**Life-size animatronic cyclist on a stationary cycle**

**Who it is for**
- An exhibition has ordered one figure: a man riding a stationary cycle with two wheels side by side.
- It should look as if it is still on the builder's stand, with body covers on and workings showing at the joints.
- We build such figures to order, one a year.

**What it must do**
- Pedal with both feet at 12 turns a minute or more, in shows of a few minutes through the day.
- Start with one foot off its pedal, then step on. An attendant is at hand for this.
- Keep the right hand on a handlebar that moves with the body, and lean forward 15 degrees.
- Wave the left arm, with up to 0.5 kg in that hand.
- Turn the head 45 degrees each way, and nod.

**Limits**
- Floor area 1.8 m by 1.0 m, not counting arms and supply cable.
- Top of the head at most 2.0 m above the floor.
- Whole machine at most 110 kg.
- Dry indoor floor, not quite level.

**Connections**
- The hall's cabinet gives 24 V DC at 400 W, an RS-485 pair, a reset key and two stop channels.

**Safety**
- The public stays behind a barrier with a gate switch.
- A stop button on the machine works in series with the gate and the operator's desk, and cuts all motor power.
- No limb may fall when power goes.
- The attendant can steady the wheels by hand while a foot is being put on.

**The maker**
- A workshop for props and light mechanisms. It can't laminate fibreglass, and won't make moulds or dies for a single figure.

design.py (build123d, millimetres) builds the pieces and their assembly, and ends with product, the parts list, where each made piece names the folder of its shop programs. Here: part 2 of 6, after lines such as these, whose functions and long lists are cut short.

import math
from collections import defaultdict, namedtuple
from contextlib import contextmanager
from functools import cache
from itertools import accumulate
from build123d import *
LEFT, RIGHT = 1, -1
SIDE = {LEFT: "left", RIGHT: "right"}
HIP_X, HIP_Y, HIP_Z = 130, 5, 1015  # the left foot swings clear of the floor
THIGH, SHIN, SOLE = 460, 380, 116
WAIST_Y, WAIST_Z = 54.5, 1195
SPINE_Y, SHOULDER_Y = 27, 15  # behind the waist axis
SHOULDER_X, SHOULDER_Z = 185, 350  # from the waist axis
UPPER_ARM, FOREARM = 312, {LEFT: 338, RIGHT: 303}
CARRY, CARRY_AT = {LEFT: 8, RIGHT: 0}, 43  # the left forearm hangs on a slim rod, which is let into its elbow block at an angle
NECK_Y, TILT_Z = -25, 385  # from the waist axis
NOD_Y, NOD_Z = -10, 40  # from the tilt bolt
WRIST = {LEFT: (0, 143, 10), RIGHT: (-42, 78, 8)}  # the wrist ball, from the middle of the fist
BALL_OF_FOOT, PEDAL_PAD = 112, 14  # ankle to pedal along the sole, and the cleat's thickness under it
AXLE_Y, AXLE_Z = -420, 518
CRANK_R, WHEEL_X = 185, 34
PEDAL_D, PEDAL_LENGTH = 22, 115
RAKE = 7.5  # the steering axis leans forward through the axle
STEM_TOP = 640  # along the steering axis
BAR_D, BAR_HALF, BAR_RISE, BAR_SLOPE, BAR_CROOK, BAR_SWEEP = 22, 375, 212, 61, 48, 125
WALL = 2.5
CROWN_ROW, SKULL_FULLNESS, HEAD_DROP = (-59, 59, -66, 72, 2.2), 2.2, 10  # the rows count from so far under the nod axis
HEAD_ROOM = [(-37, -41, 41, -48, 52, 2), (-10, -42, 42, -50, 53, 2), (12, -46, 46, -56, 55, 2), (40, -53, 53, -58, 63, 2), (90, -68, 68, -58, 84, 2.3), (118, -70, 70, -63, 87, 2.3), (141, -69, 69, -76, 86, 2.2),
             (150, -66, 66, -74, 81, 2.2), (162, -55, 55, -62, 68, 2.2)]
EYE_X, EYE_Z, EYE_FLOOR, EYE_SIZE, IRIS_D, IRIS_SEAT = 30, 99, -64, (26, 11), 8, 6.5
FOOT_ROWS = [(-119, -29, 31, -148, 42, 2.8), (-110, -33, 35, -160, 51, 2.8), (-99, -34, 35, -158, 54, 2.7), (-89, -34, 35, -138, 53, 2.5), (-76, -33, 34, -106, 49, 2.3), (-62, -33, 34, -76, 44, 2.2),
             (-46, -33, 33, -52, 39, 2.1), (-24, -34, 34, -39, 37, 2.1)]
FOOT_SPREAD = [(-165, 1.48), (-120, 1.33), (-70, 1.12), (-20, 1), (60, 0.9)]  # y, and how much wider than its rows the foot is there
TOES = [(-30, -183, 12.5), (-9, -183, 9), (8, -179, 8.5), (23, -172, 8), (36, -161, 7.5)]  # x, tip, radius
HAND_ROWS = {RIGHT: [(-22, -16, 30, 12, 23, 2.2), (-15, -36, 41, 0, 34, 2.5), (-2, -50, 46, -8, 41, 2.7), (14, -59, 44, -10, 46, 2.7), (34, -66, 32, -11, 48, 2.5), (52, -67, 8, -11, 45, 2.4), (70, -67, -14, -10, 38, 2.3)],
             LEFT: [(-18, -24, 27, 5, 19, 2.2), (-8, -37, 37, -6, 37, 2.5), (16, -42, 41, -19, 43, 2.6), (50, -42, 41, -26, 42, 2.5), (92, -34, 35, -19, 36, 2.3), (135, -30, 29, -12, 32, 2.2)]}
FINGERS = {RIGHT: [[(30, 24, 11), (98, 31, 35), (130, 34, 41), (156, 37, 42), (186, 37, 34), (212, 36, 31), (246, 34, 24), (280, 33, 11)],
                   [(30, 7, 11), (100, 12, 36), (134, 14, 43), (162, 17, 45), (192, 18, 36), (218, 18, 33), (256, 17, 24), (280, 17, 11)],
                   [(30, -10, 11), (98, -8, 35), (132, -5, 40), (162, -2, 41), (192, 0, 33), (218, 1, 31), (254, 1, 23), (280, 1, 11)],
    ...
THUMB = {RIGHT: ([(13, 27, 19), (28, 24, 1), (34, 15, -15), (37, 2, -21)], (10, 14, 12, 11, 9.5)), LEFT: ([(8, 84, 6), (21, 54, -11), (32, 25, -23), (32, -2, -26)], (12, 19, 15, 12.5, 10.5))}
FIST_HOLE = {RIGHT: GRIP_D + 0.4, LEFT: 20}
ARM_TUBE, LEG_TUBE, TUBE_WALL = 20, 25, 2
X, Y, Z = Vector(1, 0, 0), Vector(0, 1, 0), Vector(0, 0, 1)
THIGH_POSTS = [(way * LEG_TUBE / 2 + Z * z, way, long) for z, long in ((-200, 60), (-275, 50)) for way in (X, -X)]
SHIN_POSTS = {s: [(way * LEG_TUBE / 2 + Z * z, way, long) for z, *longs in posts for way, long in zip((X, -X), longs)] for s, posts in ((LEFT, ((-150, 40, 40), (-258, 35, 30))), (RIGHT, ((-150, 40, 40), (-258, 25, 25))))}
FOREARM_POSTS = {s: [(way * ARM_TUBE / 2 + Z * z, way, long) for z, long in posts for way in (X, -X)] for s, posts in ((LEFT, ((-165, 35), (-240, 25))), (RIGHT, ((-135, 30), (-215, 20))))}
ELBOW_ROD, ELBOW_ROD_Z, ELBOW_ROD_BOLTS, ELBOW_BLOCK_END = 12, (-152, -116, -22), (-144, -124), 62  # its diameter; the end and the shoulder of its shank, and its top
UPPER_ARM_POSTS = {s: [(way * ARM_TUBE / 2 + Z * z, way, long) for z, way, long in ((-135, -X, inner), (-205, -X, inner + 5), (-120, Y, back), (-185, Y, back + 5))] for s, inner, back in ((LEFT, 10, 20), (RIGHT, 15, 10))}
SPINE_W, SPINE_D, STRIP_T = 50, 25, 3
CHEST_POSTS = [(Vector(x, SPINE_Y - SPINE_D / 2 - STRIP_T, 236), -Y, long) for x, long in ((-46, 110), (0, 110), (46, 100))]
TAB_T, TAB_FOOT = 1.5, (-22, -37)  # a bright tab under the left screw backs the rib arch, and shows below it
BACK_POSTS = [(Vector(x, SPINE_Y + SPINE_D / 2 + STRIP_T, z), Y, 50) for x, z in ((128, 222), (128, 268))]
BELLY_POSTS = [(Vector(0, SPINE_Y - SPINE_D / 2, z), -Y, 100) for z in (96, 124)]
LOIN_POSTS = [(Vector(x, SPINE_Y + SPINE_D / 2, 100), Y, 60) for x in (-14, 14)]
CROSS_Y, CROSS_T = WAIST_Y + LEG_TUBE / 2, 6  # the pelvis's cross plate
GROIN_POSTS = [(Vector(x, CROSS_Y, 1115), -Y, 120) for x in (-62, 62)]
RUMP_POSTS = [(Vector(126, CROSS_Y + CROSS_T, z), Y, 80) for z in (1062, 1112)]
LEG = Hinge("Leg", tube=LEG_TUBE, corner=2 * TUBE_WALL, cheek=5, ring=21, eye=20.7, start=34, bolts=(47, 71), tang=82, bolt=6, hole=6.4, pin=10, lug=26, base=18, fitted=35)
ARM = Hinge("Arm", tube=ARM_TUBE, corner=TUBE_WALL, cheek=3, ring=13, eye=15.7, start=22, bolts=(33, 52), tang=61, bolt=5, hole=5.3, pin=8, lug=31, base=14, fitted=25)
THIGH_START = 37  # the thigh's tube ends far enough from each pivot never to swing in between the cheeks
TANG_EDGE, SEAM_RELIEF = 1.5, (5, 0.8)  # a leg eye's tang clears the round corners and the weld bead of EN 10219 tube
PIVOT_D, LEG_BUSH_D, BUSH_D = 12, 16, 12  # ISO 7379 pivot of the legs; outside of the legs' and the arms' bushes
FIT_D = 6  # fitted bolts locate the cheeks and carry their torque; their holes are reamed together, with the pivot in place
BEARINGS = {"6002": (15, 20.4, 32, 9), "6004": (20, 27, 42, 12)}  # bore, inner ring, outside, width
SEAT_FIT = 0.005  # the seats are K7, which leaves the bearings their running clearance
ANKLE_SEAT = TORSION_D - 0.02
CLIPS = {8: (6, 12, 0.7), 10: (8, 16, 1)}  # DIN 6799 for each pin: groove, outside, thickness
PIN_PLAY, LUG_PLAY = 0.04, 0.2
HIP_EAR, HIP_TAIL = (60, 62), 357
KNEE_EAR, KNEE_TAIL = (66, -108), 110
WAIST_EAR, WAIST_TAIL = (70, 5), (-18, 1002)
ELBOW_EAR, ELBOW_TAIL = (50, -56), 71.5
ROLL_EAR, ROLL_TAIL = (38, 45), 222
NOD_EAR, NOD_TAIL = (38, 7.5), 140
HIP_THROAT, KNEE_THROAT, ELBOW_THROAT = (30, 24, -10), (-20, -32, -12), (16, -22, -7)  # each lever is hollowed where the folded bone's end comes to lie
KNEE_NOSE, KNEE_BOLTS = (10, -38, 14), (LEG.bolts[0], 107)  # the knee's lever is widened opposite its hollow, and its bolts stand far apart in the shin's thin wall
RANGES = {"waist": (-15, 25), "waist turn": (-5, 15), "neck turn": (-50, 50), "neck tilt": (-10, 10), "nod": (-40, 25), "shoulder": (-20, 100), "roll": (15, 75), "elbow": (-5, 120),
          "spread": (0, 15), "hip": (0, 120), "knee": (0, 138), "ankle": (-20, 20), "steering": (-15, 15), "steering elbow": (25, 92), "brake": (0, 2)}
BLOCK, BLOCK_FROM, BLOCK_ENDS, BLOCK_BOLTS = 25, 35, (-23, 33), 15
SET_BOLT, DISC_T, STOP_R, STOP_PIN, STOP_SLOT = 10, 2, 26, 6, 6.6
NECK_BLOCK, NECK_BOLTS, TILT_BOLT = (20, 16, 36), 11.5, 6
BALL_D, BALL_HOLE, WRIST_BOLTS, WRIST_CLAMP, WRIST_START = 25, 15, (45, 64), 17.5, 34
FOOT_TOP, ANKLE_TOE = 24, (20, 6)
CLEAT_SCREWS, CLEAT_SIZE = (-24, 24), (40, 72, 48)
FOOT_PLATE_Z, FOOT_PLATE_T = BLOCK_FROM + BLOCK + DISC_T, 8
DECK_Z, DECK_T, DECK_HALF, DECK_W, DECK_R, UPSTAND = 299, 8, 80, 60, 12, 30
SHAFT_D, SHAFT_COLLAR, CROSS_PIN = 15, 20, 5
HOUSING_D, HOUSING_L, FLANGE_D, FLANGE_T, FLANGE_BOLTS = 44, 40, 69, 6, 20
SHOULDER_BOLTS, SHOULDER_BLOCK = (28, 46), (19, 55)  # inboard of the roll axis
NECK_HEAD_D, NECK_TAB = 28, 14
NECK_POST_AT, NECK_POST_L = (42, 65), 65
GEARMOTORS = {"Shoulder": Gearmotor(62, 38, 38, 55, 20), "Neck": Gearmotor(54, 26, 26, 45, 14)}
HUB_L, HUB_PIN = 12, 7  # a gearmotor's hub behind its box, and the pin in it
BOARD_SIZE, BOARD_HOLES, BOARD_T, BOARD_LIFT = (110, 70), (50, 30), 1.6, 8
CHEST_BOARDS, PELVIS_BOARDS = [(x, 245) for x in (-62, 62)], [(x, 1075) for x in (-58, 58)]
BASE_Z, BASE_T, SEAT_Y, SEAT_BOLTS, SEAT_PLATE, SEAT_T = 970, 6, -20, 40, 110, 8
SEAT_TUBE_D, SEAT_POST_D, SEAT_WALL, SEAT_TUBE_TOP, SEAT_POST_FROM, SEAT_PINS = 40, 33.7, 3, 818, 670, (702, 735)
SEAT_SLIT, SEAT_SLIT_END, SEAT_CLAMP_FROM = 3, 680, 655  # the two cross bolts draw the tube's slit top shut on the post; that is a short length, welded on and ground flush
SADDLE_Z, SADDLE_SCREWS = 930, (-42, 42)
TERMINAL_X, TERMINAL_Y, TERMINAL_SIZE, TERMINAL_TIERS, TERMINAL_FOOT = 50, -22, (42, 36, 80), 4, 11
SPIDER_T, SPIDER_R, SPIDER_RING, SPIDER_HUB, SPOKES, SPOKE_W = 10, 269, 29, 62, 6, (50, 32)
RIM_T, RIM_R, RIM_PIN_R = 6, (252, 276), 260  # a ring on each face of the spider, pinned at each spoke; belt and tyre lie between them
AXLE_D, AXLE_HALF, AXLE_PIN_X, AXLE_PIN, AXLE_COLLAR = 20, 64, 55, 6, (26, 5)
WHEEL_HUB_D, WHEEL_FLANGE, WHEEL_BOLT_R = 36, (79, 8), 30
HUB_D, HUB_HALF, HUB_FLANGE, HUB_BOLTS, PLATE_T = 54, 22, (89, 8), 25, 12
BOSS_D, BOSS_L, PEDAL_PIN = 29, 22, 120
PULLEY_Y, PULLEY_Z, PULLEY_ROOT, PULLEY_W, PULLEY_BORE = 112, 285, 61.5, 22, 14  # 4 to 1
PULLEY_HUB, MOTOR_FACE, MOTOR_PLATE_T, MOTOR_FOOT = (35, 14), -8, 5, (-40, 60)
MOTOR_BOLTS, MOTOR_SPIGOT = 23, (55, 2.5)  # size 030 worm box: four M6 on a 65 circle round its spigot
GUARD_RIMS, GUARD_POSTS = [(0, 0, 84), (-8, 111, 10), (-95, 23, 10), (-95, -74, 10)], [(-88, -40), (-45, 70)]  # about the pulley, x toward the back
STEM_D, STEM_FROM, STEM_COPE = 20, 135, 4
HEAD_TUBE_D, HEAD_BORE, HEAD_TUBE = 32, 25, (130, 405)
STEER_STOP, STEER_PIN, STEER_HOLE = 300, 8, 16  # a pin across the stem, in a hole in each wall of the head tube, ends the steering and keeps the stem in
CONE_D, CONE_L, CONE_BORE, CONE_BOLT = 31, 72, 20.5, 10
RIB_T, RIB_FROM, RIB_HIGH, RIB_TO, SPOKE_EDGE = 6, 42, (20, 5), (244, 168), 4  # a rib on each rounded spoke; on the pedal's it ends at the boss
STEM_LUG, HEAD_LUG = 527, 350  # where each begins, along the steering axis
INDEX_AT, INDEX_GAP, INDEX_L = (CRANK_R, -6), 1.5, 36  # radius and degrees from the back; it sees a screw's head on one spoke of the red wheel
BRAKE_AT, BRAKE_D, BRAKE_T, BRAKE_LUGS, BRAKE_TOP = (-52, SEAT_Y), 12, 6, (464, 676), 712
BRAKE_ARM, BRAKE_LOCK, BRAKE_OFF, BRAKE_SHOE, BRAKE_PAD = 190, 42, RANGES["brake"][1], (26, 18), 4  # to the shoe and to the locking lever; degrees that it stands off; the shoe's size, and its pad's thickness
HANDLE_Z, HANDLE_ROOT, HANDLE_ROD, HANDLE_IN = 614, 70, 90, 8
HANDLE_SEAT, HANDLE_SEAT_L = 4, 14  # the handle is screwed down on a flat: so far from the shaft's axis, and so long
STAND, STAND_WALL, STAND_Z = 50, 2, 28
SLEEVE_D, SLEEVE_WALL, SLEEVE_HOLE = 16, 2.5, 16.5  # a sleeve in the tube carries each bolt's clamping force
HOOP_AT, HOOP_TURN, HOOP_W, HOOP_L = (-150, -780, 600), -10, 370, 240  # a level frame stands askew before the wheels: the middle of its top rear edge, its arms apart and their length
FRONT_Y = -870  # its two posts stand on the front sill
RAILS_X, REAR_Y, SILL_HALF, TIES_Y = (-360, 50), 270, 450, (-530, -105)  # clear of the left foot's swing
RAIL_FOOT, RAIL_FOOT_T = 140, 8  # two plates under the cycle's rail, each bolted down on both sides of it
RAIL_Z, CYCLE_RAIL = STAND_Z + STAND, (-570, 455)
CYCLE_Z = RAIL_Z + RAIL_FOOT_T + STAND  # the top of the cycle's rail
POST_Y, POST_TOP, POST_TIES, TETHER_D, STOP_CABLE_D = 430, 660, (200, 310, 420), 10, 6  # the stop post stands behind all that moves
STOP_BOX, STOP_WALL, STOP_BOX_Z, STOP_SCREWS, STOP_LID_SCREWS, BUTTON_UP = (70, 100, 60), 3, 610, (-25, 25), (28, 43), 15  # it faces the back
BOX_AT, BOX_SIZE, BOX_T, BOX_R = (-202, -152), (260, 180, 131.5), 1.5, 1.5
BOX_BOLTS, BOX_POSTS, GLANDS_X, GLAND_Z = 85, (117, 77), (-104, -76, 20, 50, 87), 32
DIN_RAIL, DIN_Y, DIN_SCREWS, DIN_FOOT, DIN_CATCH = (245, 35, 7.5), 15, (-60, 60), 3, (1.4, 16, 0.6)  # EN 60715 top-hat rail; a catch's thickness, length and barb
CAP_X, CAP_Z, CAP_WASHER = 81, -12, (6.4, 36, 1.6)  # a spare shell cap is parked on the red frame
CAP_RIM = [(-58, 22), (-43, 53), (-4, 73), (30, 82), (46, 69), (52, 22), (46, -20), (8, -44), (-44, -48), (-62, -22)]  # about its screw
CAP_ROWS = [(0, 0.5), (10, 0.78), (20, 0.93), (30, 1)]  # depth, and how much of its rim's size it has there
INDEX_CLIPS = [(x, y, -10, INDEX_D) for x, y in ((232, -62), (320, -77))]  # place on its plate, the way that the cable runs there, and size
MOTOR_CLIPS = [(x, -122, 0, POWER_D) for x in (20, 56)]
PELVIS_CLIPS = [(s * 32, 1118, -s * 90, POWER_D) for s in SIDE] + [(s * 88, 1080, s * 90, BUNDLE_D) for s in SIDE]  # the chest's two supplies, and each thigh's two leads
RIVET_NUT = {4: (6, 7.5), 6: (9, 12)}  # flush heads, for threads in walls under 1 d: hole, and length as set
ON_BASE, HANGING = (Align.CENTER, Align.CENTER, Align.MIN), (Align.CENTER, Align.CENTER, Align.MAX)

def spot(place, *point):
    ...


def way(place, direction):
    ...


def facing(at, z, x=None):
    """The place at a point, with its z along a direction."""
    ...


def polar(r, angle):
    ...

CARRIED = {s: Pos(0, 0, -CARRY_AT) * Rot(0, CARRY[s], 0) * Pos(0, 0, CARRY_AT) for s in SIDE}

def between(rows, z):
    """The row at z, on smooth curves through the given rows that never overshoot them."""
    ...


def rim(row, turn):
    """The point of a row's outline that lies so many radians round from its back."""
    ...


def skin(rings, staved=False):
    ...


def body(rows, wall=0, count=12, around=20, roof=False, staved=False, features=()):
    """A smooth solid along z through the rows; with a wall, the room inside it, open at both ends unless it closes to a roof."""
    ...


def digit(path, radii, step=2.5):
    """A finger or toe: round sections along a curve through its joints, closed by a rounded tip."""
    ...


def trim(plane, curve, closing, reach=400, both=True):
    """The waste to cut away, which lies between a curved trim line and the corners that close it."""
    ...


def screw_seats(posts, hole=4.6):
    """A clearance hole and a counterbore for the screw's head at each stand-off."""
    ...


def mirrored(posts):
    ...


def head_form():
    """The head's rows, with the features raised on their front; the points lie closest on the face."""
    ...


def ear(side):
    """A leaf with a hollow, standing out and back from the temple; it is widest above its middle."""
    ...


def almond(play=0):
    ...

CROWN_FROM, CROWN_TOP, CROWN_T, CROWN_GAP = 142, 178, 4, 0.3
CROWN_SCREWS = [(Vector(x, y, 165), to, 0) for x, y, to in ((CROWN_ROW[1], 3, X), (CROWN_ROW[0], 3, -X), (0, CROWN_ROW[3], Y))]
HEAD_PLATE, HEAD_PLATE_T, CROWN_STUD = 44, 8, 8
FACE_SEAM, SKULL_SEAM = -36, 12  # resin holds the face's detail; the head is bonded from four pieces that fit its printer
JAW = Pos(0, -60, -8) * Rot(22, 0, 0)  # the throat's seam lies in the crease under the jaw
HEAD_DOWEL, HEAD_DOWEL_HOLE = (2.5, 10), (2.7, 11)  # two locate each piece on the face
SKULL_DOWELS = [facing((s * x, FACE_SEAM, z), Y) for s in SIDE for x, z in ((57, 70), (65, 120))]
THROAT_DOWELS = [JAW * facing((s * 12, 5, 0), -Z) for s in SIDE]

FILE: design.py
@cache
def head_shell():
    with BuildPart() as face:
        add(head_form())
        add([ear(s) for s in SIDE])
        add(body(HEAD_ROOM, count=24), mode=Mode.SUBTRACT)
        add(body([(z, *CROWN_ROW) for z in (CROWN_FROM - 1, CROWN_TOP + 5)], count=2), mode=Mode.SUBTRACT)
        add(screw_seats(CROWN_SCREWS, 3.8), mode=Mode.SUBTRACT)
        for s in SIDE:
            add(Solid.extrude(almond(0.2).moved(Pos(s * EYE_X, EYE_FLOOR, EYE_Z) * Rot(90, 0, 0)), -Y * 30), mode=Mode.SUBTRACT)
            add(trim(Plane.XZ.rotated((0, 0, s * 24)).offset(20), [(-s * 21, 152), (0, 152), (s * 28, 145)], [(s * 28, 200), (-s * 21, 200)], both=False), mode=Mode.SUBTRACT)  # the forehead ends in three tabs
        add(trim(Plane.YZ, [(-60, -35), (-44, -29), (-20, -18), (15, -8), (45, 6), (80, 18)], [(80, -45), (-60, -45)]), mode=Mode.SUBTRACT)  # the neck hangs lowest at the throat
        with Locations(*SKULL_DOWELS, *THROAT_DOWELS):
            Cylinder(HEAD_DOWEL_HOLE[0] / 2, HEAD_DOWEL_HOLE[1], mode=Mode.SUBTRACT)
    return face.part


def head_piece(*seams):
    """What lies on the kept side of each plane."""
    with BuildPart() as piece:
        add(head_shell())
        for plane, keep in seams:
            split(bisect_by=plane, keep=keep)
    return piece.part


@cache
def make_face_mask():
    return head_piece((Plane(JAW), Keep.TOP), (Plane.XZ.offset(-FACE_SEAM), Keep.TOP))


@cache
def make_skull(side):
    return head_piece((Plane(JAW), Keep.TOP), (Plane.XZ.offset(-FACE_SEAM), Keep.BOTTOM), (Plane.YZ.offset(SKULL_SEAM), Keep.TOP if side == LEFT else Keep.BOTTOM))


@cache
def make_throat():
    return head_piece((Plane(JAW), Keep.BOTTOM))


@cache
def make_crown():
    with BuildPart() as crown:
        add(body([(z, *CROWN_ROW) for z in (CROWN_FROM + 0.5, CROWN_TOP - 0.5)], CROWN_GAP, count=2))
        add(body([(z, *CROWN_ROW) for z in (CROWN_FROM, CROWN_TOP - CROWN_T - 0.5)], CROWN_T, count=2), mode=Mode.SUBTRACT)
        with Locations((0, 0, CROWN_TOP - CROWN_T - 2)):
            Box(HEAD_PLATE + 8, HEAD_PLATE + 8, 4)
            Box(HEAD_PLATE + 0.6, HEAD_PLATE + 0.6, 4, mode=Mode.SUBTRACT)  # keys it to the head plate
        with Locations((0, 0, CROWN_TOP)):
            Cylinder(CROWN_STUD / 2 + 0.4, 12, mode=Mode.SUBTRACT)
        for at, to, _ in CROWN_SCREWS:
            with Locations(at - to * 7.5 + Z * 2):
                Box(11, 11, 18)
            with Locations(facing(at, to)):
                Cylinder(1.4, 30, mode=Mode.SUBTRACT)
    return crown.part


@cache
def make_eyeball():
    with BuildPart() as eye:
        extrude(almond(), amount=10)
        with Locations((0, 0, -20)):
            Sphere(28.5, mode=Mode.INTERSECT)
        with Locations((0, 0, IRIS_SEAT)):
            Cylinder(IRIS_D / 2 + 0.1, 5, align=ON_BASE, mode=Mode.SUBTRACT)
    return eye.part


@cache
def make_iris():
    with BuildPart() as iris:
        Cylinder(IRIS_D / 2, 2.6, align=ON_BASE)
        fillet(iris.edges().sort_by(Axis.Z)[-1], 1.2)
    return iris.part


STUD_NECK, INSERT_BORE = 24, 9.2  # wrist ball's centre to its shoulder


def stud_place(side):
    """Where the ball stud stands in the hand: its z points from the hand to the ball."""
    x, y, z = WRIST[side]
    return facing((x, y, z), Y if side == LEFT else Vector(-0.15, 1, -0.1), None)


def curled(fingers, core=5):
    """Four fingers side by side, as one body with a crease between each two. Its rings go round the bar, eight to a finger."""
    sections = []
    for turn in range(0, 360, 8):
        backs = [between(finger, min(max(turn, finger[0][0]), finger[-1][0]))[1:] for finger in fingers]
        half = (backs[0][0] - backs[-1][0]) / 6
        under = lambda reach, deep: reach - deep * half * min(1, (reach - core) / 26)
        cheek = lambda k, step, x, reach, to: [(k + step, x + to * half, under(reach, 0.8)), (k + 2 * step, x + to * 1.05 * half, (under(reach, 0.8) + core) / 2), (k + 3 * step, to * 30, core)]
        outline = cheek(0, -4, *backs[0], 1)[::-1]
        for k, ((x, reach), (_, beside)) in enumerate(zip(backs, backs[1:] + [(0, 0)])):
            outline += [(8 * k + step, x - step * 0.3 * half, under(reach, 0.05 * step ** 2)) for step in (-2, 0, 2)] + [(8 * k + 4, x - half, under(min(reach, beside), 0.66))] * bool(beside)
        outline += cheek(24, 4, *backs[-1], -1)
        sections.append([Vector(x, *polar(reach, turn)) for _, x, reach in (between(outline, k) for k in range(-12, 37))])
    return skin([list(ring) for ring in zip(*sections)])


def hand(side):
    """A right fist round a bar along x, its back up, its wrist toward +y; the left one is mirrored."""
    with BuildPart() as fist:
        add(body([(at, x0, x1, -z1, -z0, n) for at, x0, x1, z0, z1, n in HAND_ROWS[side]], count=16, around=16).moved(Rot(-90, 0, 0)))
        add(curled(FINGERS[side]))
        add(digit(*THUMB[side]))
        split(bisect_by=Plane(stud_place(side)).offset(-STUD_NECK), keep=Keep.BOTTOM)
        Cylinder(FIST_HOLE[side] / 2, 200, rotation=(0, 90, 0), mode=Mode.SUBTRACT)
        with Locations(stud_place(side) * Pos(0, 0, -STUD_NECK)):
            Cylinder(INSERT_BORE / 2, 18, align=HANGING, mode=Mode.SUBTRACT)  # for a bonded M8 insert
    return fist.part if side == RIGHT else mirror(fist.part, Plane.YZ)


@cache
def make_left_hand():
    return hand(LEFT)


@cache
def make_right_hand():
    return hand(RIGHT)


def foot_form():
    """One body from the sole to the ankle, which spreads toward the toes."""
    first, last = FOOT_ROWS[0][0], FOOT_ROWS[-1][0]
    rows = [between(FOOT_ROWS, first + (last - first) * k / 23) for k in range(24)]
    return skin([[Vector(p.X * between(FOOT_SPREAD, p.Y)[1], p.Y, p.Z) for p in (rim(row, 2 * math.pi * i / 36) for i in range(36))] for row in rows])


@cache
def make_foot(side):
    with BuildPart() as cast:
        add(foot_form())
        for x, tip, r in TOES:
            add(digit([(x * 0.8, -118, r - SOLE + 6), (x, tip + 26, r - SOLE + 8), (x, tip, r - SOLE + 8)], (r * 0.8, r * 0.9, r, r * 0.92, r), 2))
        split(bisect_by=Plane.XY.offset(-SOLE), keep=Keep.TOP)
        with Locations((0, 0, -LEG.tang)):
            Box(LEG.eye + 0.3, LEG.eye + 0.3, 70, align=ON_BASE, mode=Mode.SUBTRACT)  # socket for the ankle eye
        with Locations(*[(0, y - BALL_OF_FOOT, -SOLE) for y in CLEAT_SCREWS]):
            Cylinder(3.1, 14, align=ON_BASE, mode=Mode.SUBTRACT)  # for bonded M5 inserts
    return cast.part if side == LEFT else mirror(cast.part, Plane.YZ)


@cache
def make_spare_cap():
    deep = CAP_ROWS[-1][0]
    ring = lambda z, wall=0: [Vector(p) * between(CAP_ROWS, z)[1] - Vector(p).normalized() * wall + Z * z for p in CAP_RIM]
    with BuildPart() as cap:
        add(skin([ring(deep * k / 6) for k in range(7)]))
        add(skin([ring(WALL + (deep + 0.5 - WALL) * k / 6, WALL * (2 - k / 6)) for k in range(7)]), mode=Mode.SUBTRACT)
        Cylinder(3.3, 20, mode=Mode.SUBTRACT)
    return cap.part


# ---------------------------------------------------------------- plates

def hull(*circles):
    """The taut outline round circles (x, y, radius), given anticlockwise; a negative radius is an inside corner."""
    corners = []
    for (x0, y0, r0), (x1, y1, r1) in zip(circles, circles[1:] + circles[:1]):
        out = math.degrees(math.atan2(y1 - y0, x1 - x0) - math.acos((r0 - r1) / math.hypot(x1 - x0, y1 - y0)))
        corners += [Vector(x0, y0) + polar(r0, out), Vector(x1, y1) + polar(r1, out)]
    with BuildSketch(mode=Mode.PRIVATE) as outline:
        with BuildLine():
            for k, (x, y, r) in enumerate(circles):
                Line(corners[2 * k], corners[2 * k + 1])
                TangentArc(corners[2 * k - 1], corners[2 * k], tangent=corners[2 * k - 1] - corners[2 * k - 2])
        make_face()
    return outline.sketch


def rounded(corners, r):
    with BuildSketch(mode=Mode.PRIVATE) as outline:
        Polygon(*corners, align=None)
        fillet(outline.vertices(), r)
    return outline.sketch


def oblong(x0, x1, y0, y1, r=5):
    return rounded([(x0, y0), (x1, y0), (x1, y1), (x0, y1)], r)


def stop_slot(at, first, last):
    """The slot in which a yoke's stop pin runs from the first angle to the last."""
    play = math.degrees((STOP_SLOT - STOP_PIN) / 2 / STOP_R)
    return SlotArc(CenterArc(at, STOP_R, first + play, last - first - 2 * play, mode=Mode.PRIVATE), STOP_SLOT, mode=Mode.PRIVATE)


def plate(outline, thickness, holes=(), windows=()):
    """A flat piece on z = 0, with holes (x, y, diameter) and windows."""
    with BuildPart() as flat:
        with BuildSketch():
            add(outline)
            for x, y, d in holes:
                with Locations((x, y)):
                    Circle(d / 2, mode=Mode.SUBTRACT)
            for window in windows:
                add(window, mode=Mode.SUBTRACT)
        extrude(amount=thickness)
    return flat.part


def square(half, d, x=0, y=0, tall=None):
    """Four holes at the corners of a square, or of an oblong."""
    return [(x + i * half, y + j * (tall or half), d) for i in (-1, 1) for j in (-1, 1)]


def bone_holes(size, d=FIT_D):
    return [(0, -at, d) for at in size.bolts]


@cache
def make_leg_cheek():
    """Its two toes meet the foot at the ends of the ankle's range."""
    out, r = ANKLE_TOE
    turn = math.radians(RANGES["ankle"][1])
    up = (FOOT_TOP - r - out * math.sin(turn)) / math.cos(turn)
    return plate(hull((out, up, r), (-out, up, r), (0, -LEG.bolts[1], 11)), LEG.cheek, [(0, 0, PIVOT_D), *bone_holes(LEG)])


KNEE_HOLES = [(0, -at, FIT_D) for at in KNEE_BOLTS]


@cache
def make_knee_lever():
    ear = polar(*KNEE_EAR)
    return plate(hull((0, 0, 14), KNEE_THROAT, (*ear, 11), (0, -KNEE_BOLTS[1], 11), KNEE_NOSE), LEG.cheek, [(0, 0, PIVOT_D), (*ear, LEG.pin), *KNEE_HOLES])


YOKE_HOLES = [(-BLOCK_FROM - BLOCK / 2, v, FIT_D) for v in (BLOCK_BOLTS, -BLOCK_BOLTS)]


def yoke_cheek(ear=None, *throat):
    """A cheek whose block lies toward -x."""
    rims = [(x, y, 10) for x, y, _ in YOKE_HOLES] + [(0, 0, 14), *throat] + ([(*ear, 11)] if ear else [])
    return plate(hull(*rims), LEG.cheek, [(0, 0, PIVOT_D), *YOKE_HOLES] + ([(*ear, LEG.pin)] if ear else []))


@cache
def make_hip_lever():
    return yoke_cheek(polar(*HIP_EAR), HIP_THROAT)


@cache
def make_waist_lever():
    return yoke_cheek(polar(WAIST_EAR[0], 90 + WAIST_EAR[1]))


@cache
def make_elbow_lever():
    ear = polar(*ELBOW_EAR)
    return plate(hull((0, 0, 10), (0, -ARM.bolts[1], 8), (*ear, 8.5), ELBOW_THROAT), ARM.cheek, [(0, 0, ARM.pin), (*ear, ARM.pin), *bone_holes(ARM)])


SHOULDER_HOLES = [(-at, 0, FIT_D) for at in SHOULDER_BOLTS]


@cache
def make_shoulder_cheek():
    return plate(hull((0, 0, 11), (-SHOULDER_BOLTS[1], 0, 9)), ARM.cheek, [(0, 0, ARM.pin), *SHOULDER_HOLES])


@cache
def make_shoulder_lever():
    ear = polar(*ROLL_EAR)
    return plate(hull((0, 0, 11), (*ear, 8.5), (-SHOULDER_BOLTS[1], 0, 9)), ARM.cheek, [(0, 0, ARM.pin), (*ear, ARM.pin), *SHOULDER_HOLES])


NECK_HOLES = [(0, v - NOD_Z, ARM.hole) for v in (NECK_BOLTS, -NECK_BOLTS)]


@cache
def make_neck_lever():
    ear, low = polar(*NOD_EAR), NECK_HOLES[1][1]
    with BuildSketch() as outline:
        add(hull((0, 0, 10), (0, low + 0.5, 6)))
        add(hull((0, -8, 9), (*ear, 8.5)))
    return plate(outline.sketch, ARM.cheek, [(0, 0, ARM.pin), (*ear, ARM.pin), *NECK_HOLES])


@cache
def make_wrist_cheek():
    """The left wrist's ball sits in the rim of its large hole. It is widest at the clamping screw, where it bends most; that is tightened to 1.2 N m."""
    belly = (0, WRIST_CLAMP, 14)
    return plate(hull((0, 0, 12), belly, (0, WRIST_BOLTS[1], 9), belly), ARM.cheek, [(0, 0, BALL_HOLE), *[(0, at, ARM.hole) for at in (WRIST_CLAMP, *WRIST_BOLTS)]])


@cache
def make_wrist_fork():
    """Two of them clamp the necks of the right wrist's ball; their tips are slim, so that the rod end's eye tilts past them."""
    return plate(hull((0, 0, 7.5), (0, WRIST_BOLTS[1], 9)), ARM.cheek, [(0, 0, LEG.hole), *[(0, at, ARM.hole) for at in WRIST_BOLTS]])


def lug(size):
    return plate(hull((-3, size.base - 3, 3), (-3, 3 - size.base, 3), (size.lug, 0, size.pin + 1)), size.cheek, [(size.lug, 0, size.pin + LUG_PLAY)])


@cache
def make_leg_lug():
    return lug(LEG)


@cache
def make_arm_lug():
    return lug(ARM)

@cache
def make_waist_lug():
    high = WAIST_TAIL[1] - BASE_Z - BASE_T
    with BuildSketch() as outline:
        add(hull((0, high, 11), (-14, 0, 4), (14, 0, 4)))
        Rectangle(60, 20, align=(Align.CENTER, Align.MAX), mode=Mode.SUBTRACT)
    return plate(outline.sketch, LEG.cheek, [(0, high, LEG.pin + LUG_PLAY)])


@cache
def make_head_plate():
    return plate(oblong(-HEAD_PLATE / 2, HEAD_PLATE / 2, -HEAD_PLATE / 2, HEAD_PLATE / 2, 3), HEAD_PLATE_T, [(0, 0, CROWN_STUD)])


@cache
def make_spine_foot():
    first, last = RANGES["waist turn"]
    return plate(oblong(-34, 34, -40, SPINE_Y + 22, 8), FOOT_PLATE_T, [(0, 0, SET_BOLT + 0.5), (0, SPINE_Y, 8)], [stop_slot((0, 0), -last - 90, -first - 90)])


@cache
def make_chest_strip():
    z = CHEST_POSTS[0][0].Z
    return plate(oblong(-58, 58, z - 14, z + 14), STRIP_T, [(at.X, at.Z, RIVET_NUT[4][0]) for at, _, _ in CHEST_POSTS])


def board_holes(x, z):
    return square(BOARD_HOLES[0], 3, x, z, BOARD_HOLES[1])


def clip_reach(d):
    """A cable clip's screw lies so far to the left of the cable."""
    return d / 2 + 8


def clip_holes(clips):
    return [(*tuple(Vector(x, y) + polar(clip_reach(d), heading + 90))[:2], 5) for x, y, heading, d in clips]


@cache
def make_back_plate():
    holes = [(at.X, at.Z, RIVET_NUT[4][0]) for at, _, _ in BACK_POSTS + mirrored(BACK_POSTS)] + [h for at in CHEST_BOARDS for h in board_holes(*at)]
    return plate(oblong(-140, 140, 207, 284, 8), STRIP_T, holes, [oblong(x - 28, x + 28, z - 18, z + 18, 8) for x, z in CHEST_BOARDS])


@cache
def make_cross_plate():
    z0 = BASE_Z + BASE_T
    half = [(HIP_X + 26, z0), (HIP_X + 26, 1056), (138, 1056), (138, 1130)]
    holes = [(s * HIP_X, HIP_Z, SET_BOLT + 0.5) for s in SIDE] + [(at.X, at.Z, 4) for at, _, _ in GROIN_POSTS + RUMP_POSTS + mirrored(RUMP_POSTS)] + [h for at in PELVIS_BOARDS for h in board_holes(*at)] + clip_holes(PELVIS_CLIPS)
    slots = [stop_slot((s * HIP_X, HIP_Z), *sorted(90 + s * a for a in RANGES["spread"])) for s in SIDE]
    return plate(rounded(half + [(-x, z) for x, z in half[::-1]], 6), CROSS_T, holes, slots + [oblong(s * 56 - 26, s * 56 + 26, 994, 1026, 10) for s in SIDE])  # cable ways


@cache
def make_pelvis_base():
    return plate(oblong(-76, 76, SEAT_Y - 53, CROSS_Y + CROSS_T + 8, 10), BASE_T, square(SEAT_BOLTS, 9, 0, SEAT_Y) + [(s * TERMINAL_X, TERMINAL_Y, 6) for s in SIDE] + [(0, WAIST_Y, 8)])


@cache
def make_seat_plate():
    half = SEAT_PLATE / 2
    return plate(oblong(-half, half, -half, half, 10), SEAT_T, square(SEAT_BOLTS, 8) + [(0, y, 5) for y in SADDLE_SCREWS])


def on_column(back, up):
    """A point of the frame plate, from the axle along and behind the steering axis."""
    at = spot(Rot(RAKE, 0, 0), 0, back, up)
    return at.Y, at.Z


@cache
def make_frame_plate():
    """Drawn about the axle, with x toward the back."""
    floor, post, tube = CYCLE_Z - AXLE_Z, SEAT_Y - SEAT_TUBE_D / 2 - AXLE_Y, HEAD_TUBE_D / 2
    with BuildSketch() as outline:
        Polygon((-60, floor), (50, floor), (45, -62), (post, -110), (post, -40), (90, 28), on_column(tube + 50, 250), on_column(tube, 270), on_column(tube, HEAD_TUBE[0] - 34), (-54, 46), align=None)
        fillet([v for v in outline.vertices() if 40 < v.X < 100 and abs(v.Y) < 70], 25)
    return plate(outline.sketch, PLATE_T, [(0, 0, HUB_D + 0.4), *square(HUB_BOLTS, 6), (*polar(*INDEX_AT), 8), *clip_holes(INDEX_CLIPS)])


@cache
def make_motor_plate():
    """Drawn about the pulley. It centres the worm box by its spigot, and closes the guard."""
    floor = CYCLE_Z - PULLEY_Z
    outline = hull(*GUARD_RIMS, *[(x, floor + 10, 10) for x in MOTOR_FOOT])
    return plate(outline, MOTOR_PLATE_T, [(0, 0, MOTOR_SPIGOT[0] + 0.3), *square(MOTOR_BOLTS, 6.6), *[(x, y, 4) for x, y in GUARD_POSTS], *clip_holes(MOTOR_CLIPS)])


@cache
def make_chest_tab():
    x, y = TAB_FOOT
    return plate(hull((0, 0, 7), (x, y, 4), (0, y, 4)), TAB_T, [(0, 0, 4.5)])


@cache
def make_rail_foot():
    return plate(oblong(-RAIL_FOOT / 2, RAIL_FOOT / 2, -STAND / 2, STAND / 2), RAIL_FOOT_T, [(s * RAILS_X[1], 0, 11) for s in SIDE])


RIM_HOLES = [(*polar(RIM_PIN_R, a), CROSS_PIN) for a in range(0, 360, 360 // SPOKES)]


@cache
def make_rim():
    inside, outside = RIM_R
    return plate(Circle(outside, mode=Mode.PRIVATE), RIM_T, [(0, 0, 2 * inside), *RIM_HOLES])


@cache
def spider_blank():
    """The pedal stands on the spoke along x; the opposite one is tapped for the index screw."""
    root, tip = SPOKE_W
    with BuildSketch() as windows:
        Circle(SPIDER_R - SPIDER_RING)
        Circle(SPIDER_HUB, mode=Mode.SUBTRACT)
        with PolarLocations(0, SPOKES):
            Polygon((0, -root / 2), (SPIDER_R, -tip / 2), (SPIDER_R, tip / 2), (0, root / 2), align=None, mode=Mode.SUBTRACT)
        fillet([v for v in windows.vertices() if Vector(v).length > 100], 18)
        fillet([v for v in windows.vertices() if Vector(v).length < 100], 6)
    holes = [(0, 0, WHEEL_HUB_D + 0.3), (CRANK_R, 0, 11), (-INDEX_AT[0], 0, 6), *RIM_HOLES] + [(*polar(WHEEL_BOLT_R, a), 6) for a in range(45, 360, 90)]
    return plate(Circle(SPIDER_R, mode=Mode.PRIVATE), SPIDER_T, holes, [windows.sketch])


@cache
def make_spider():
    blank = spider_blank()
    with BuildPart() as spider:
        add(blank)
        fillet([e for face in spider.faces().filter_by(Plane.XY) for wire in face.inner_wires() if wire.length > 300 for e in wire.edges()], SPOKE_EDGE)
    return spider.part


@cache
def make_box_lid():
    x, y = BOX_SIZE[0] / 2, BOX_SIZE[1] / 2
    return plate(oblong(-x, x, -y, y, 3), BOX_T, square(BOX_POSTS[0], 4.5, tall=BOX_POSTS[1]))


def brake_lug(rims, holes):
    """Drawn about the brake's shaft; it is hollowed to the seat tube."""
    with BuildSketch() as outline:
        add(hull(*rims, (-BRAKE_AT[0] - 6, -10, 3), (-BRAKE_AT[0] - 6, 10, 3)))
        with Locations((-BRAKE_AT[0], 0)):
            Circle(SEAT_TUBE_D / 2, mode=Mode.SUBTRACT)
        fillet([v for v in outline.vertices() if v.X > 25], 1)
    return plate(outline.sketch, BRAKE_T, [(0, 0, BRAKE_D + 0.2), *holes])


@cache
def make_brake_lug():
    return brake_lug([(0, 0, 13)], [])


@cache
def make_brake_quadrant():
    return brake_lug([(0, 0, 13), (0, -BRAKE_LOCK, 11)], [(0, -BRAKE_LOCK, 6)])


SHOE_X = -WHEEL_X - SPIDER_T / 2 - RIM_T - BRAKE_PAD - BRAKE_AT[0]  # the shoe's face, from the shaft, with the brake on
LOCK_SLOT = (6 + 2 * round(polar(BRAKE_LOCK, BRAKE_OFF)[1], 1), 7)  # the arm can swing as far past the pad's first touch as it stands off


@cache
def make_brake_arm():
    """As it stands with the brake on, toward -y. The locking screw meets the end of its slot when it is off."""
    with BuildSketch() as outline:
        add(hull((0, 0, 12), (-2, -BRAKE_LOCK, 12), (SHOE_X - STRIP_T - 6, -BRAKE_ARM - 10, 4)))
        with Locations((SHOE_X - STRIP_T - 5, -BRAKE_ARM)):
            RectangleRounded(10, BRAKE_SHOE[0] + 6, 2)
    return plate(outline.sketch, BRAKE_T, [(0, 0, BRAKE_D + 0.2)], [Pos(0, -BRAKE_LOCK) * SlotOverall(*LOCK_SLOT, mode=Mode.PRIVATE)])


def brake_shoe(thick):
    long, high = BRAKE_SHOE
    return plate(oblong(-long / 2, long / 2, -high / 2, high / 2, 3), thick)


@cache
def make_brake_shoe():
    return brake_shoe(STRIP_T)


@cache
def make_brake_pad():
    return brake_shoe(BRAKE_PAD)


def spoke_rib(end):
    """It stands on y = 0, and falls toward the rim."""
    root, tip = RIB_HIGH
    with BuildSketch() as outline:
        Polygon((RIB_FROM, 0), (end, 0), (end, tip + (root - tip) * (RIB_TO[0] - end) / (RIB_TO[0] - RIB_FROM)), (RIB_FROM, root), align=None)
        fillet([v for v in outline.vertices() if v.Y > 0], 4)
    return plate(outline.sketch, RIB_T)


@cache
def make_spoke_rib():
    return spoke_rib(RIB_TO[0])


@cache
def make_pedal_rib():
    return spoke_rib(RIB_TO[1])


# ---------------------------------------------------------------- bent sheet

def channel(half, high, t, r, deep):
    """A U of sheet on z = 0, its walls at x = -half and half."""
    with BuildPart(mode=Mode.PRIVATE) as bent:
        with BuildSketch(Plane.XZ):
            with Locations((0, high)):
                RectangleRounded(2 * half, 2 * high, r + t)
                RectangleRounded(2 * (half - t), 2 * (high - t), r, mode=Mode.SUBTRACT)
                Rectangle(3 * half, 2 * high, align=(Align.CENTER, Align.MIN), mode=Mode.SUBTRACT)
        extrude(amount=deep / 2, both=True)
    return bent.part


SPINDLE_HOLES = [(0, 0, 24), *square(FLANGE_BOLTS, 5.5)]  # the large one lets a gearmotor's sleeve through
NECK_SHELF = oblong(-47, 47, NECK_Y - 36, SHOULDER_Y, 10)
NECK_POSTS = [Vector(0, NECK_Y) + polar(NECK_POST_AT[0], s * NECK_POST_AT[1] - 90) for s in SIDE]


@cache
def make_deck():
    axis = SHOULDER_Z - DECK_Z
    with BuildPart() as deck:
        with Locations((0, SHOULDER_Y, 0)):
            add(channel(DECK_HALF, axis + UPSTAND, DECK_T, DECK_R, DECK_W))
        with BuildSketch():
            add(NECK_SHELF)
        extrude(amount=DECK_T)
        with Locations(*NECK_POSTS):
            Cylinder(3, 20, mode=Mode.SUBTRACT)
        for place, holes in ((Pos(0, NECK_Y, 0), 20), (Pos(0, SHOULDER_Y, axis) * Rot(0, 90, 0), 200)):
            for x, y, d in SPINDLE_HOLES:
                with Locations(place * Pos(x, y)):
                    Cylinder(d / 2, holes, mode=Mode.SUBTRACT)
    return deck.part


BOX_EDGE = 2 * (BOX_T + BOX_R + 1)  # the walls stop short of the bends beside them
BOX_HOLES = square(BOX_POSTS[0], 4.5, tall=BOX_POSTS[1]) + [(s * BOX_BOLTS, BOX_AT[1] - TIES_Y[1], 6.6) for s in SIDE] + [(x, DIN_Y, RIVET_NUT[4][0]) for x in DIN_SCREWS]
GLAND_HOLE = 16.4  # M16 cable glands


@cache
def make_box_tray():
    long, wide, high = BOX_SIZE
    with BuildPart() as tray:
        add(channel(long / 2, high, BOX_T, BOX_R, wide - BOX_EDGE))
        add(channel(wide / 2, high, BOX_T, BOX_R, long - BOX_EDGE), rotation=(0, 0, 90))
        for x, y, d in BOX_HOLES:
            with Locations((x, y)):
                Cylinder(d / 2, 10, mode=Mode.SUBTRACT)
        with Locations(*[facing((x, -wide / 2, GLAND_Z), Y) for x in GLANDS_X]):
            Cylinder(GLAND_HOLE / 2, 10, mode=Mode.SUBTRACT)
    return tray.part


# ---------------------------------------------------------------- sawn tube and bar

def across(z, to, d, reach=100):
    """A hole through everything, square to z."""
    return Vector(0, 0, z) - to * reach, to, d, 2 * reach


def one_wall(at, to, d):
    """A hole from a point on the outside, through the near wall."""
    return at + to, -to, d, 6


def sawn(outline, z0, z1, holes=()):
    """A length of stock along z; each hole is a start, a direction, a diameter and a depth."""
    with BuildPart() as length:
        with BuildSketch(Plane.XY.offset(z0)):
            add(outline)
        extrude(amount=z1 - z0)
        for at, to, d, deep in holes:
            with Locations(facing(at, to)):
                Cylinder(d / 2, deep, align=ON_BASE, mode=Mode.SUBTRACT)
    return length.part


def box_tube(wide, high, wall, r):
    with BuildSketch(mode=Mode.PRIVATE) as section:
        RectangleRounded(wide, high, r)
        RectangleRounded(wide - 2 * wall, high - 2 * wall, r - wall, mode=Mode.SUBTRACT) if r > wall else Rectangle(wide - 2 * wall, high - 2 * wall, mode=Mode.SUBTRACT)
    return section.sketch


def round_tube(d, wall):
    with BuildSketch(mode=Mode.PRIVATE) as section:
        Circle(d / 2)
        Circle(d / 2 - wall, mode=Mode.SUBTRACT)
    return section.sketch


def bone(size, z0, z1, bolts, posts=()):
    """Each bolt is a height, a direction and its hole's diameter."""
    return sawn(box_tube(size.tube, size.tube, TUBE_WALL, size.corner), z0, z1, [across(*bolt) for bolt in bolts] + [one_wall(at, to, RIVET_NUT[4][0]) for at, to, _ in posts])


def leg_bone(length, start, hole, posts, top_bolts=LEG.bolts):
    return bone(LEG, start - length, -start, [(z, X, hole) for top, bottom in zip(top_bolts, LEG.bolts) for z in (-top, bottom - length)], posts)


@cache
def make_thigh_bone():
    return leg_bone(THIGH, THIGH_START, LEG.hole, THIGH_POSTS)


@cache
def make_shin_bone():
    return leg_bone(SHIN, LEG.start, FIT_D, SHIN_POSTS[LEFT], KNEE_BOLTS)


def upper_arm_bone(posts):
    return bone(ARM, ARM.start - UPPER_ARM, -ARM.start, [(-at, Y, ARM.hole) for at in ARM.bolts] + [(at - UPPER_ARM, X, ARM.hole) for at in ARM.bolts], posts)


@cache
def make_left_upper_arm_bone():
    return upper_arm_bone(UPPER_ARM_POSTS[LEFT])


@cache
def make_right_upper_arm_bone():
    return upper_arm_bone(mirrored(UPPER_ARM_POSTS[RIGHT]))


def forearm_bone(side, top, bolts):
    return bone(ARM, WRIST_START - FOREARM[side], top, bolts + [(at - FOREARM[side], Y, ARM.hole) for at in WRIST_BOLTS], FOREARM_POSTS[side])


@cache
def make_forearm_bone():
    return forearm_bone(RIGHT, -ARM.start, [(-at, X, FIT_D) for at in ARM.bolts])


@cache
def make_left_forearm_bone():
    return forearm_bone(LEFT, ELBOW_ROD_Z[1], [(z, Y, ARM.hole) for z in ELBOW_ROD_BOLTS])


@cache
def make_elbow_block():
    """The levers' fitted bolts pin the rod in it."""
    along = way(CARRIED[LEFT], Z)
    return sawn(Rectangle(ARM.tube, ARM.tube, mode=Mode.PRIVATE), -ELBOW_BLOCK_END, -ARM.start + 2, [(Z * -CARRY_AT - along * 40, along, ELBOW_ROD, 80), *[across(-at, X, FIT_D) for at in ARM.bolts]])


HEAD_POST_TOP = CROWN_TOP - HEAD_DROP - CROWN_T - HEAD_PLATE_T


@cache
def make_head_post():
    return bone(ARM, ARM.start, HEAD_POST_TOP, [(at, X, ARM.hole) for at in ARM.bolts])


@cache
def make_pelvis_post():
    return bone(LEG, BASE_Z + BASE_T - WAIST_Z, -LEG.start, [(-at, X, LEG.hole) for at in LEG.bolts])


@cache
def make_spine():
    holes = [one_wall(at - Y * SPINE_Y, to, RIVET_NUT[4][0]) for at, to, _ in BELLY_POSTS + LOIN_POSTS] + [one_wall(Vector(0, -SPINE_D / 2, CHEST_POSTS[1][0].Z), -Y, 8)]
    return sawn(box_tube(SPINE_W, SPINE_D, TUBE_WALL, 4), FOOT_PLATE_Z + FOOT_PLATE_T, DECK_Z, holes)


@cache
def make_yoke_block():
    """Its setting bolt is screwed through it along y with high-strength thread lock, so that only the nut needs a spanner. The friction disc lies on its +y face."""
    holes = [across(0, Y, SET_BOLT), *[across(z, X, FIT_D) for z in (-BLOCK_BOLTS, BLOCK_BOLTS)], across(STOP_R, Y, STOP_PIN)]
    return sawn(Rectangle(BLOCK, BLOCK, mode=Mode.PRIVATE), *BLOCK_ENDS, holes)


@cache
def make_neck_block():
    wide, deep, high = NECK_BLOCK
    return sawn(Rectangle(wide, deep, mode=Mode.PRIVATE), -high / 2, high / 2, [across(0, Y, TILT_BOLT + 0.4), *[across(z, X, ARM.hole) for z in (-NECK_BOLTS, NECK_BOLTS)]])


@cache
def make_shoulder_block():
    """z runs outward along the shaft, from the roll axis."""
    near, far = SHOULDER_BLOCK
    return sawn(Rectangle(ARM.tube, ARM.tube, mode=Mode.PRIVATE), -far, -near, [(Z * -far, Z, SHAFT_D, far), *[across(-at, Y, FIT_D) for at in SHOULDER_BOLTS]])


def stand_tube(length, holes=()):
    """50 mm box section about its middle, with y up where it lies."""
    return sawn(box_tube(STAND, STAND, STAND_WALL, 2 * STAND_WALL), -length / 2, length / 2, holes)


def sleeved(z, to):
    """A bolt's hole through both walls; the wall toward to lets its sleeve in."""
    return [one_wall(Z * z + to * STAND / 2, to, SLEEVE_HOLE), one_wall(Z * z - to * STAND / 2, -to, 10.5)]


@cache
def make_crush_sleeve():
    return sawn(round_tube(SLEEVE_D, SLEEVE_WALL), STAND_WALL - STAND, 0)


VENT = one_wall(Y * -STAND / 2, -Y, 5)
HOOP = Pos(*HOOP_AT) * Rot(0, 0, HOOP_TURN)
HOOP_BAR_Z, HOOP_BARS_Y = -STAND / 2 - 2, (-STAND / 2 - 5, STAND / 2 + 5 - HOOP_L)
SILL_FEET, TIE_X, RAIL_Y = SILL_HALF - 45, sum(RAILS_X) / 2, (FRONT_Y + REAR_Y) / 2


@cache
def make_sill():
    return stand_tube(2 * SILL_HALF, [hole for s in SIDE for hole in sleeved(s * SILL_FEET, Y)])


@cache
def make_stand_rail():
    return stand_tube(REAR_Y - FRONT_Y - STAND, [VENT])


@cache
def make_middle_rail():
    return stand_tube(REAR_Y - FRONT_Y - STAND, [hole for y in TIES_Y for hole in sleeved(y - RAIL_Y, -Y)])


@cache
def make_stand_tie():
    return stand_tube(RAILS_X[1] - RAILS_X[0] - STAND, [*sleeved(-RAILS_X[1] - TIE_X, -Y), *[one_wall(Vector(0, STAND / 2, BOX_AT[0] + s * BOX_BOLTS - TIE_X), Y, RIVET_NUT[6][0]) for s in SIDE]])


@cache
def make_hoop_post():
    return stand_tube(HOOP_AT[2] - STAND - RAIL_Z, [VENT])


@cache
def make_hoop_arm():
    return stand_tube(HOOP_L)


@cache
def make_hoop_tie():
    return stand_tube(HOOP_W - STAND, [VENT])


@cache
def make_hoop_bar():
    return stand_tube(HOOP_W - STAND, [VENT, one_wall(Vector(-STAND / 2, CAP_Z - HOOP_BAR_Z, CAP_X), -X, RIVET_NUT[6][0])])


@cache
def make_cycle_rail():
    return stand_tube(CYCLE_RAIL[1] - CYCLE_RAIL[0])


@cache
def make_stop_post():
    holes = [one_wall(Vector(0, LEG.tube / 2, STOP_BOX_Z + z), Y, RIVET_NUT[4][0]) for z in STOP_SCREWS]
    return sawn(box_tube(LEG.tube, LEG.tube, TUBE_WALL, LEG.corner), CYCLE_Z, POST_TOP, holes)


@cache
def make_seat_tube():
    return sawn(round_tube(SEAT_TUBE_D, SEAT_WALL), CYCLE_Z, SEAT_CLAMP_FROM)


@cache
def make_seat_clamp():
    with BuildPart() as tube:
        add(sawn(round_tube(SEAT_TUBE_D, SEAT_WALL), SEAT_CLAMP_FROM, SEAT_TUBE_TOP, [across(z, X, 8.4) for z in SEAT_PINS]))
        with BuildSketch(Plane.XZ):
            SlotCenterPoint((0, SEAT_TUBE_TOP), (0, SEAT_SLIT_END), SEAT_SLIT)
        extrude(amount=-SEAT_TUBE_D, mode=Mode.SUBTRACT)
    return tube.part


@cache
def make_seat_post():
    return sawn(round_tube(SEAT_POST_D, SEAT_WALL), SEAT_POST_FROM, BASE_Z - SEAT_T, [across(z, X, 8.4) for z in SEAT_PINS])


@cache
def make_head_tube():
    return sawn(round_tube(HEAD_TUBE_D, (HEAD_TUBE_D - HEAD_BORE) / 2), *HEAD_TUBE, [across(STEER_STOP, X, STEER_HOLE)])


STEM_FLANGE = 3
CONE_AT = HEAD_TUBE[1] + STEM_FLANGE


@cache
def make_stem():
    bar = Circle(STEM_D / 2, mode=Mode.PRIVATE)
    with BuildPart() as stem:
        add(sawn(bar, STEM_FROM, STEM_TOP - BAR_D / 2 + STEM_COPE, [across(STEER_STOP, X, STEER_PIN), across(CONE_AT + CONE_BOLT, X, 6.4)]))
        with Locations((0, 0, STEM_TOP)):
            Cylinder(BAR_D / 2, 40, rotation=(0, 90, 0), mode=Mode.SUBTRACT)  # coped to the bar
    return stem.part


@cache
def make_pedal_barrel():
    return sawn(round_tube(PEDAL_D, 2), 0, PEDAL_LENGTH)


@cache
def make_brake_shaft():
    bar = sawn(Circle(BRAKE_D / 2, mode=Mode.PRIVATE), BRAKE_LUGS[0] - 8, BRAKE_TOP, [across(HANDLE_Z, X, 6)])
    with BuildPart() as shaft:
        add(bar)
        with Locations(facing((-HANDLE_SEAT, 0, HANDLE_Z), -X, Z)):
            Box(HANDLE_SEAT_L, BRAKE_D, BRAKE_D, align=ON_BASE, mode=Mode.SUBTRACT)
    return shaft.part


BAR_STRAIGHT = (BAR_RISE - (BAR_CROOK + BAR_SWEEP) * (1 - math.cos(math.radians(BAR_SLOPE)))) / math.sin(math.radians(BAR_SLOPE))
BAR_LEVEL = (BAR_CROOK + BAR_SWEEP) * math.sin(math.radians(BAR_SLOPE)) + polar(BAR_STRAIGHT, BAR_SLOPE)[0]  # where the level end starts


@cache
def make_handlebar():
    with BuildPart() as bar:
        with BuildLine(Plane.XZ):
            end = Line((-BAR_HALF, BAR_RISE), (-BAR_LEVEL, BAR_RISE))
            for r, turn in ((BAR_SWEEP, -BAR_SLOPE), (BAR_CROOK, 2 * BAR_SLOPE), (BAR_SWEEP, -BAR_SLOPE)):
                arc = JernArc(end @ 1, end % 1, r, turn)
                end = Line(arc @ 1, arc @ 1 + arc % 1 * (BAR_STRAIGHT if (arc @ 1).X < BAR_LEVEL - 1 else BAR_HALF - BAR_LEVEL))
        with BuildSketch(Plane((-BAR_HALF, 0, BAR_RISE), z_dir=X)):
            add(round_tube(BAR_D, 2))
        sweep()
    return bar.part


# ---------------------------------------------------------------- milled eyes

EYE_BLEND, RELIEF_FROM = 9, LEG.start - 2


def eye_outline(size):
    """A ring at the origin with its tang toward -y."""
    with BuildSketch(mode=Mode.PRIVATE) as outline:
        Circle(size.ring)
        Rectangle(size.eye, size.tang, align=(Align.CENTER, Align.MAX))
        fillet([v for v in outline.vertices() if -size.start < v.Y < -1], EYE_BLEND)
        fillet(outline.vertices().group_by(Axis.Y)[0], 2)  # leads it into the tube
    return outline.sketch


def eye(size, bore, bolted=True, relieved=False):
    with BuildPart() as block:
        extrude(eye_outline(size), amount=size.eye / 2, both=True)
        if relieved:
            chamfer(block.edges().filter_by(Plane.XY), TANG_EDGE)
            with BuildSketch(Plane.XY.offset(size.eye / 2)):
                SlotCenterPoint((0, -size.tang), (0, -RELIEF_FROM), SEAM_RELIEF[0])
            extrude(amount=-SEAM_RELIEF[1], mode=Mode.SUBTRACT)
        for x, y, d in [(0, 0, bore)] + bone_holes(size, size.hole) * bolted:
            with Locations((x, y)):
                Cylinder(d / 2, 2 * size.eye, mode=Mode.SUBTRACT)
        chamfer([e for e in block.edges().filter_by(GeomType.CIRCLE) if abs(e.radius - bore / 2) < 0.01], 0.4)
    return block.part


@cache
def make_leg_eye():
    return eye(LEG, LEG_BUSH_D, relieved=True)


@cache
def make_ankle_eye():
    return eye(LEG, ANKLE_SEAT, bolted=False)


@cache
def make_arm_eye():
    return eye(ARM, BUSH_D)


# ---------------------------------------------------------------- turned pieces

def steps(start, *lengths, lead=0.5):
    """A profile (radius, z) of (diameter, length) steps from z = start, with a chamfer at each end."""
    line, z = [], start
    for d, long in lengths:
        line += [(d / 2, z), (d / 2, z + long)]
        z += long
    (r0, z0), (r1, z1) = line[0], line[-1]
    return [(r0 - lead, z0), (r0, z0 + abs(lead)), *line[1:-1], (r1, z1 - abs(lead)), (r1 - lead, z1)] if lead else line


def bored(start, *lengths):
    return steps(start, *lengths, lead=-0.4)


def turned(outside, inside=None, holes=()):
    """A piece about z from its outer and inner profiles, with holes as for sawn stock."""
    with BuildPart() as piece:
        with BuildSketch(Plane.XZ):
            Polygon(*outside, *(inside[::-1] if inside else [(0, outside[-1][1]), (0, outside[0][1])]), align=None)
        revolve()
        for at, to, d, deep in holes:
            with Locations(facing(at, to)):
                Cylinder(d / 2, deep, align=ON_BASE, mode=Mode.SUBTRACT)
    return piece.part


def flange_holes(holes, z, thick):
    return [(Vector(x, y, z), Z, d, thick) for x, y, d in holes]


def seats(bearing, start, length):
    """A bore with a seat at each end, whose shoulders touch the outer rings only."""
    _, _, d, wide = BEARINGS[bearing]
    return bored(start, (d - SEAT_FIT, wide), (d - 4, length - 2 * wide), (d - SEAT_FIT, wide))


def spacer_profile(bearing, length):
    """It lies between the inner rings in a housing of this length, and takes the pressing force past the balls. Its belly keeps it on the axis until the shaft is in."""
    bore, inner, d, wide = BEARINGS[bearing]
    gap, neck = length - 2 * wide, math.floor(inner)
    return steps(-gap / 2, (neck, 4), (d - 4.6, gap - 8), (neck, 4), lead=0.3), bored(-gap / 2, (bore + 0.5, gap))


def pin_profile(size):
    """The head bears on z = 0, and the clip's groove lies just past the two cheeks."""
    groove, _, thick = CLIPS[size.pin]
    grip, d = size.tube + 2 * size.cheek + 0.2, size.pin - PIN_PLAY
    return steps(-grip - thick - 2.6, (d, 2.5), (groove, thick + 0.1), (d, grip), (size.pin + 3.5, 3))


SHOULDER_HOUSING_END = DECK_HALF + HOUSING_L
SHOULDER_SHAFT_FROM = DECK_HALF - DECK_T - GEARMOTORS["Shoulder"].deep - HUB_L
NECK_SHAFT_FROM = DECK_Z - GEARMOTORS["Neck"].deep - HUB_L
NECK_HOUSING_END = DECK_Z + DECK_T + HOUSING_L
SHAFT_FIT, SHAFT_SEAT = SHAFT_D - 0.02, SHAFT_D + 0.008  # sliding into a hub, and k5 for the bearings
HUB_END, HUB_FROM = WHEEL_X + SPIDER_T / 2, HUB_HALF + AXLE_COLLAR[1]
PROFILES = {
    "bearing housing": (steps(0, (FLANGE_D, FLANGE_T), (HOUSING_D, HOUSING_L - FLANGE_T)), seats("6002", 0, HOUSING_L)),
    "hub housing": (steps(-HUB_HALF, (HUB_D, HUB_HALF + PLATE_T / 2), (HUB_FLANGE[0], HUB_FLANGE[1]), (HUB_D, HUB_HALF - PLATE_T / 2 - HUB_FLANGE[1])), seats("6004", -HUB_HALF, 2 * HUB_HALF)),
    "wheel hub": (steps(HUB_FROM, (WHEEL_HUB_D, HUB_END - HUB_FROM), WHEEL_FLANGE, (WHEEL_HUB_D, AXLE_HALF - HUB_END - WHEEL_FLANGE[1])), bored(HUB_FROM, (AXLE_D, AXLE_HALF - HUB_FROM))),
    "axle": (steps(-AXLE_HALF, (AXLE_D - 0.02, AXLE_HALF - HUB_HALF), (AXLE_D + 0.008, 2 * HUB_HALF), AXLE_COLLAR, (AXLE_D - 0.02, AXLE_HALF - HUB_FROM)), None),
    "axle ring": (steps(HUB_HALF, AXLE_COLLAR, lead=0.3), bored(HUB_HALF, (AXLE_D + 0.1, AXLE_COLLAR[1]))),
    "shoulder shaft": (steps(SHOULDER_SHAFT_FROM, (SHAFT_FIT, DECK_HALF - SHOULDER_SHAFT_FROM), (SHAFT_SEAT, HOUSING_L), (SHAFT_COLLAR - 0.5, SHOULDER_X - SHOULDER_BLOCK[1] - SHOULDER_HOUSING_END), (SHAFT_FIT, SHOULDER_BLOCK[1] - SHOULDER_BLOCK[0])), None),
    "shaft collar": (steps(SHOULDER_SHAFT_FROM, (SHAFT_COLLAR, DECK_HALF - SHOULDER_SHAFT_FROM)), bored(SHOULDER_SHAFT_FROM, (SHAFT_D, DECK_HALF - SHOULDER_SHAFT_FROM))),
    "neck shaft": (steps(NECK_SHAFT_FROM, (SHAFT_FIT, DECK_Z + DECK_T - NECK_SHAFT_FROM), (SHAFT_SEAT, HOUSING_L), (SHAFT_COLLAR, 2), (NECK_HEAD_D, TILT_Z + NECK_TAB - NECK_HOUSING_END - 2)), None),
    "shoulder eye": (steps(-ARM.tang, (ARM.eye, ARM.tang - ARM.ring - 1), lead=1)[:-2] + [(ARM.eye / 2, -ARM.ring - 1)] + steps(-ARM.ring - 1, (2 * ARM.ring, 2 * ARM.ring + 1), lead=4), None),

    "elbow rod": (steps(ELBOW_ROD_Z[0], (ARM.eye, ELBOW_ROD_Z[1] - ELBOW_ROD_Z[0]), (ELBOW_ROD - 0.03, ELBOW_ROD_Z[2] - ELBOW_ROD_Z[1])), None),
    "bearing spacer": spacer_profile("6002", HOUSING_L),
    "hub spacer": spacer_profile("6004", 2 * HUB_HALF),
    "arm pin": (pin_profile(ARM), None),
    "leg pin": (pin_profile(LEG), None),
    "pedal boss": (steps(0, (BOSS_D, BOSS_L)), steps(0, (10, BOSS_L), lead=0)),
    "stem cone": ([(CONE_D / 2 - 0.5, 0), (CONE_D / 2, 0.5), (CONE_D / 2, 2 * CONE_BOLT + 12), (12, CONE_L)], bored(0, (CONE_BORE, CONE_L))),
    "stem lug": ([(13, STEM_LUG), (13.5, STEM_LUG + 0.5), (13.5, STEM_LUG + 50), (12, STEM_LUG + 54), (12, STEM_LUG + 84), (13.5, STEM_LUG + 91), (15.5, STEM_LUG + 98), (15.5, STEM_LUG + 100.5), (15, STEM_LUG + 101)], bored(STEM_LUG, (STEM_D + 0.03, 101))),
    "head lug": ([(18, HEAD_LUG), (19.5, HEAD_LUG + 1.5), (19.5, HEAD_LUG + 8), (18, HEAD_LUG + 12), (18, HEAD_TUBE[1] - 16), (19.5, HEAD_TUBE[1] - 12), (19.5, HEAD_TUBE[1] - 1), (18.5, HEAD_TUBE[1])], bored(HEAD_LUG, (HEAD_TUBE_D + 0.3, HEAD_TUBE[1] - HEAD_LUG))),
